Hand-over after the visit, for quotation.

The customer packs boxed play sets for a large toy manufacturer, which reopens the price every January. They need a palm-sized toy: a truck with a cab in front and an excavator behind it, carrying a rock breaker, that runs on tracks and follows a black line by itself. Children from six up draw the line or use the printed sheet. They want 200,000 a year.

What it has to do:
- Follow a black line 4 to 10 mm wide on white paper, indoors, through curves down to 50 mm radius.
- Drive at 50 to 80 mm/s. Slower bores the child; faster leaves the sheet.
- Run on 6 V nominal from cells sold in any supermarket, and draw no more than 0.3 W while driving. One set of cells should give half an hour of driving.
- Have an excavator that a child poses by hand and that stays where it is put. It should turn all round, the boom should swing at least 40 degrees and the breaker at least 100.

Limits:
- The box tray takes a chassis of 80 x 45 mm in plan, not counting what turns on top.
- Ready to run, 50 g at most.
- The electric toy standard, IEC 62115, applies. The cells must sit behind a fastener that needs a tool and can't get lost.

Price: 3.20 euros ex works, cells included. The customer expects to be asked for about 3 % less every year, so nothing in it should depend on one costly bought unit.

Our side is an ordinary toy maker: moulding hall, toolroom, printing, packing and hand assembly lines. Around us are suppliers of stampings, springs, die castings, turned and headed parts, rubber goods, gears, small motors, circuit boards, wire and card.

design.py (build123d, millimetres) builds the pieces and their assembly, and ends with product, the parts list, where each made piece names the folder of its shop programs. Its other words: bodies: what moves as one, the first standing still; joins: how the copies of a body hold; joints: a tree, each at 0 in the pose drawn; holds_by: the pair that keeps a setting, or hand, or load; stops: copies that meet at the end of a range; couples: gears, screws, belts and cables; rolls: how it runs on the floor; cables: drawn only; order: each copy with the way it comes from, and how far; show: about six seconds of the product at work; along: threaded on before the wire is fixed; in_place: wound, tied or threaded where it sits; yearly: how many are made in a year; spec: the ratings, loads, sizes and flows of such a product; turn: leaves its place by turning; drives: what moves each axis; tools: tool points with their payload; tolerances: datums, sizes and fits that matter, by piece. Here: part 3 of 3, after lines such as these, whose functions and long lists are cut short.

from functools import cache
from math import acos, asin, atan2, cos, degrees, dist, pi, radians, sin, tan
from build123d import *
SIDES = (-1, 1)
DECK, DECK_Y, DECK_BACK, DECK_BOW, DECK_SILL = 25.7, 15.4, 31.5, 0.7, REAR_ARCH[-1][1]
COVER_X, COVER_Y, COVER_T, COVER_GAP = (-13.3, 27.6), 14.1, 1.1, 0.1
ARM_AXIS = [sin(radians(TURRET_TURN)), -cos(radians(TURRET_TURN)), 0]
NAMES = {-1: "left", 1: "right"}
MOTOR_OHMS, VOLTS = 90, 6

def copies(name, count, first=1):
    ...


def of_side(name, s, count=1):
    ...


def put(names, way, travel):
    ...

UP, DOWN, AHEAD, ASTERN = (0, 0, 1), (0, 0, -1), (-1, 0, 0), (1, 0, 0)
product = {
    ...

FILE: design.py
    "order": [
        {"group": "gearbox", "steps": [
            {"put": ["Carrier-1"]},
            *(put(of_side("Motor", s) + of_side("Motor rotor", s), DOWN, 14) for s in SIDES),
            put(copies("Motor pinion", 2), UP, 5),
            put(copies("Gear pin", 8), UP, 9),
            put(copies("Last gear", 2), UP, 8),
            put(["Middle gear-2", "Middle gear-4"], UP, 8),
            put(copies("First gear", 2), UP, 8),
            put(["Middle gear-1", "Middle gear-3"], UP, 8),
            put("Gear cover-1", UP, 5),
        ]},
        *({"group": f"{NAMES[s]} axle", "steps": [{"put": of_side("Half shaft", s)}, put(of_side("Crown gear", s), (0, -s, 0), 9), put(of_side("Drive wheel", s), (0, s, 0), 7)]} for s in SIDES),
        {"group": "board", "steps": [{"put": ["Board-1"]}, put(["Switch-1", "Switch knob-1"], DOWN, 5), put(copies("Infrared lamp", 2) + copies("Phototransistor", 2), DOWN, 5)]},
        {"group": "body", "steps": [{"put": ["Body-1"]}, put([*copies("Terminal", 2), "Bridge contact-1"], UP, 12)]},
        {"group": "arm", "steps": [{"put": ["Boom-1"]}, put("Breaker-1", (ARM_AXIS[1], -ARM_AXIS[0], 0.3), 15), put("Tool pin-1", ARM_AXIS, 9)]},
        {"group": "deck", "steps": [
            {"put": ["Deck cover-1"]},
            put(copies("Spring contact", 2), DOWN, 4),
            put("O-ring-1", UP, 4),
            put("Turret-1", UP, 26),
            put("Turret screw-1", DOWN, 7),
        ]},
        {"put": ["Tub-1"]},
        *(put(f"@{NAMES[s]} axle", UP, 15) for s in SIDES),
        put("@gearbox", UP, 15),
        put("Retainer-1", UP, 10),
        put("@board", UP, 18),
        put(copies("Screw", 2), UP, 12),
        *(put(of_side("Idler", s) + of_side("Road wheel", s, 3), (0, s, 0), 7) for s in SIDES),
        *(put(of_side("Wheel pin", s, 4), (0, s, 0), 8) for s in SIDES),
        {"put": copies("Belt", 2), "in_place": "wound"},  # closed bands, stretched over the wheels
        put("@body", UP, 12),
        put(copies("Screw", 3, 3), DOWN, 20),
        *(put(name, UP, 10) for name in copies("Cell", 4)),
        {"put": ["@deck"], "turn": {"at": [COVER_X[1], 0, DECK], "axis": [0, 1, 0], "angle": 18}, "path": [[-1.8, 0, 0.55], [0, 0, 20]]},
        put("Cover screw-1", UP, 30),
        put("@arm", UP, 20),
    ],
    "show": [
        {"move": {"left track": 1200, "right track": 1200}, "seconds": 1.2, "steady": True},
        {"move": {"turret": 50, "boom": -15}, "seconds": 1},
        {"move": {"boom": 26, "breaker": -5}, "seconds": 1},
        {"move": {"boom": -10, "breaker": 60}, "seconds": 1},
        {"move": {"turret": 0, "boom": 0, "breaker": 0}, "seconds": 1},
        {"move": {"left track": 2400, "right track": 2400}, "seconds": 1.2, "steady": True},
    ],
    "spec": {"grams": 45, "size": [85, 40, None], "volts": VOLTS, "watts": 0.3},
}
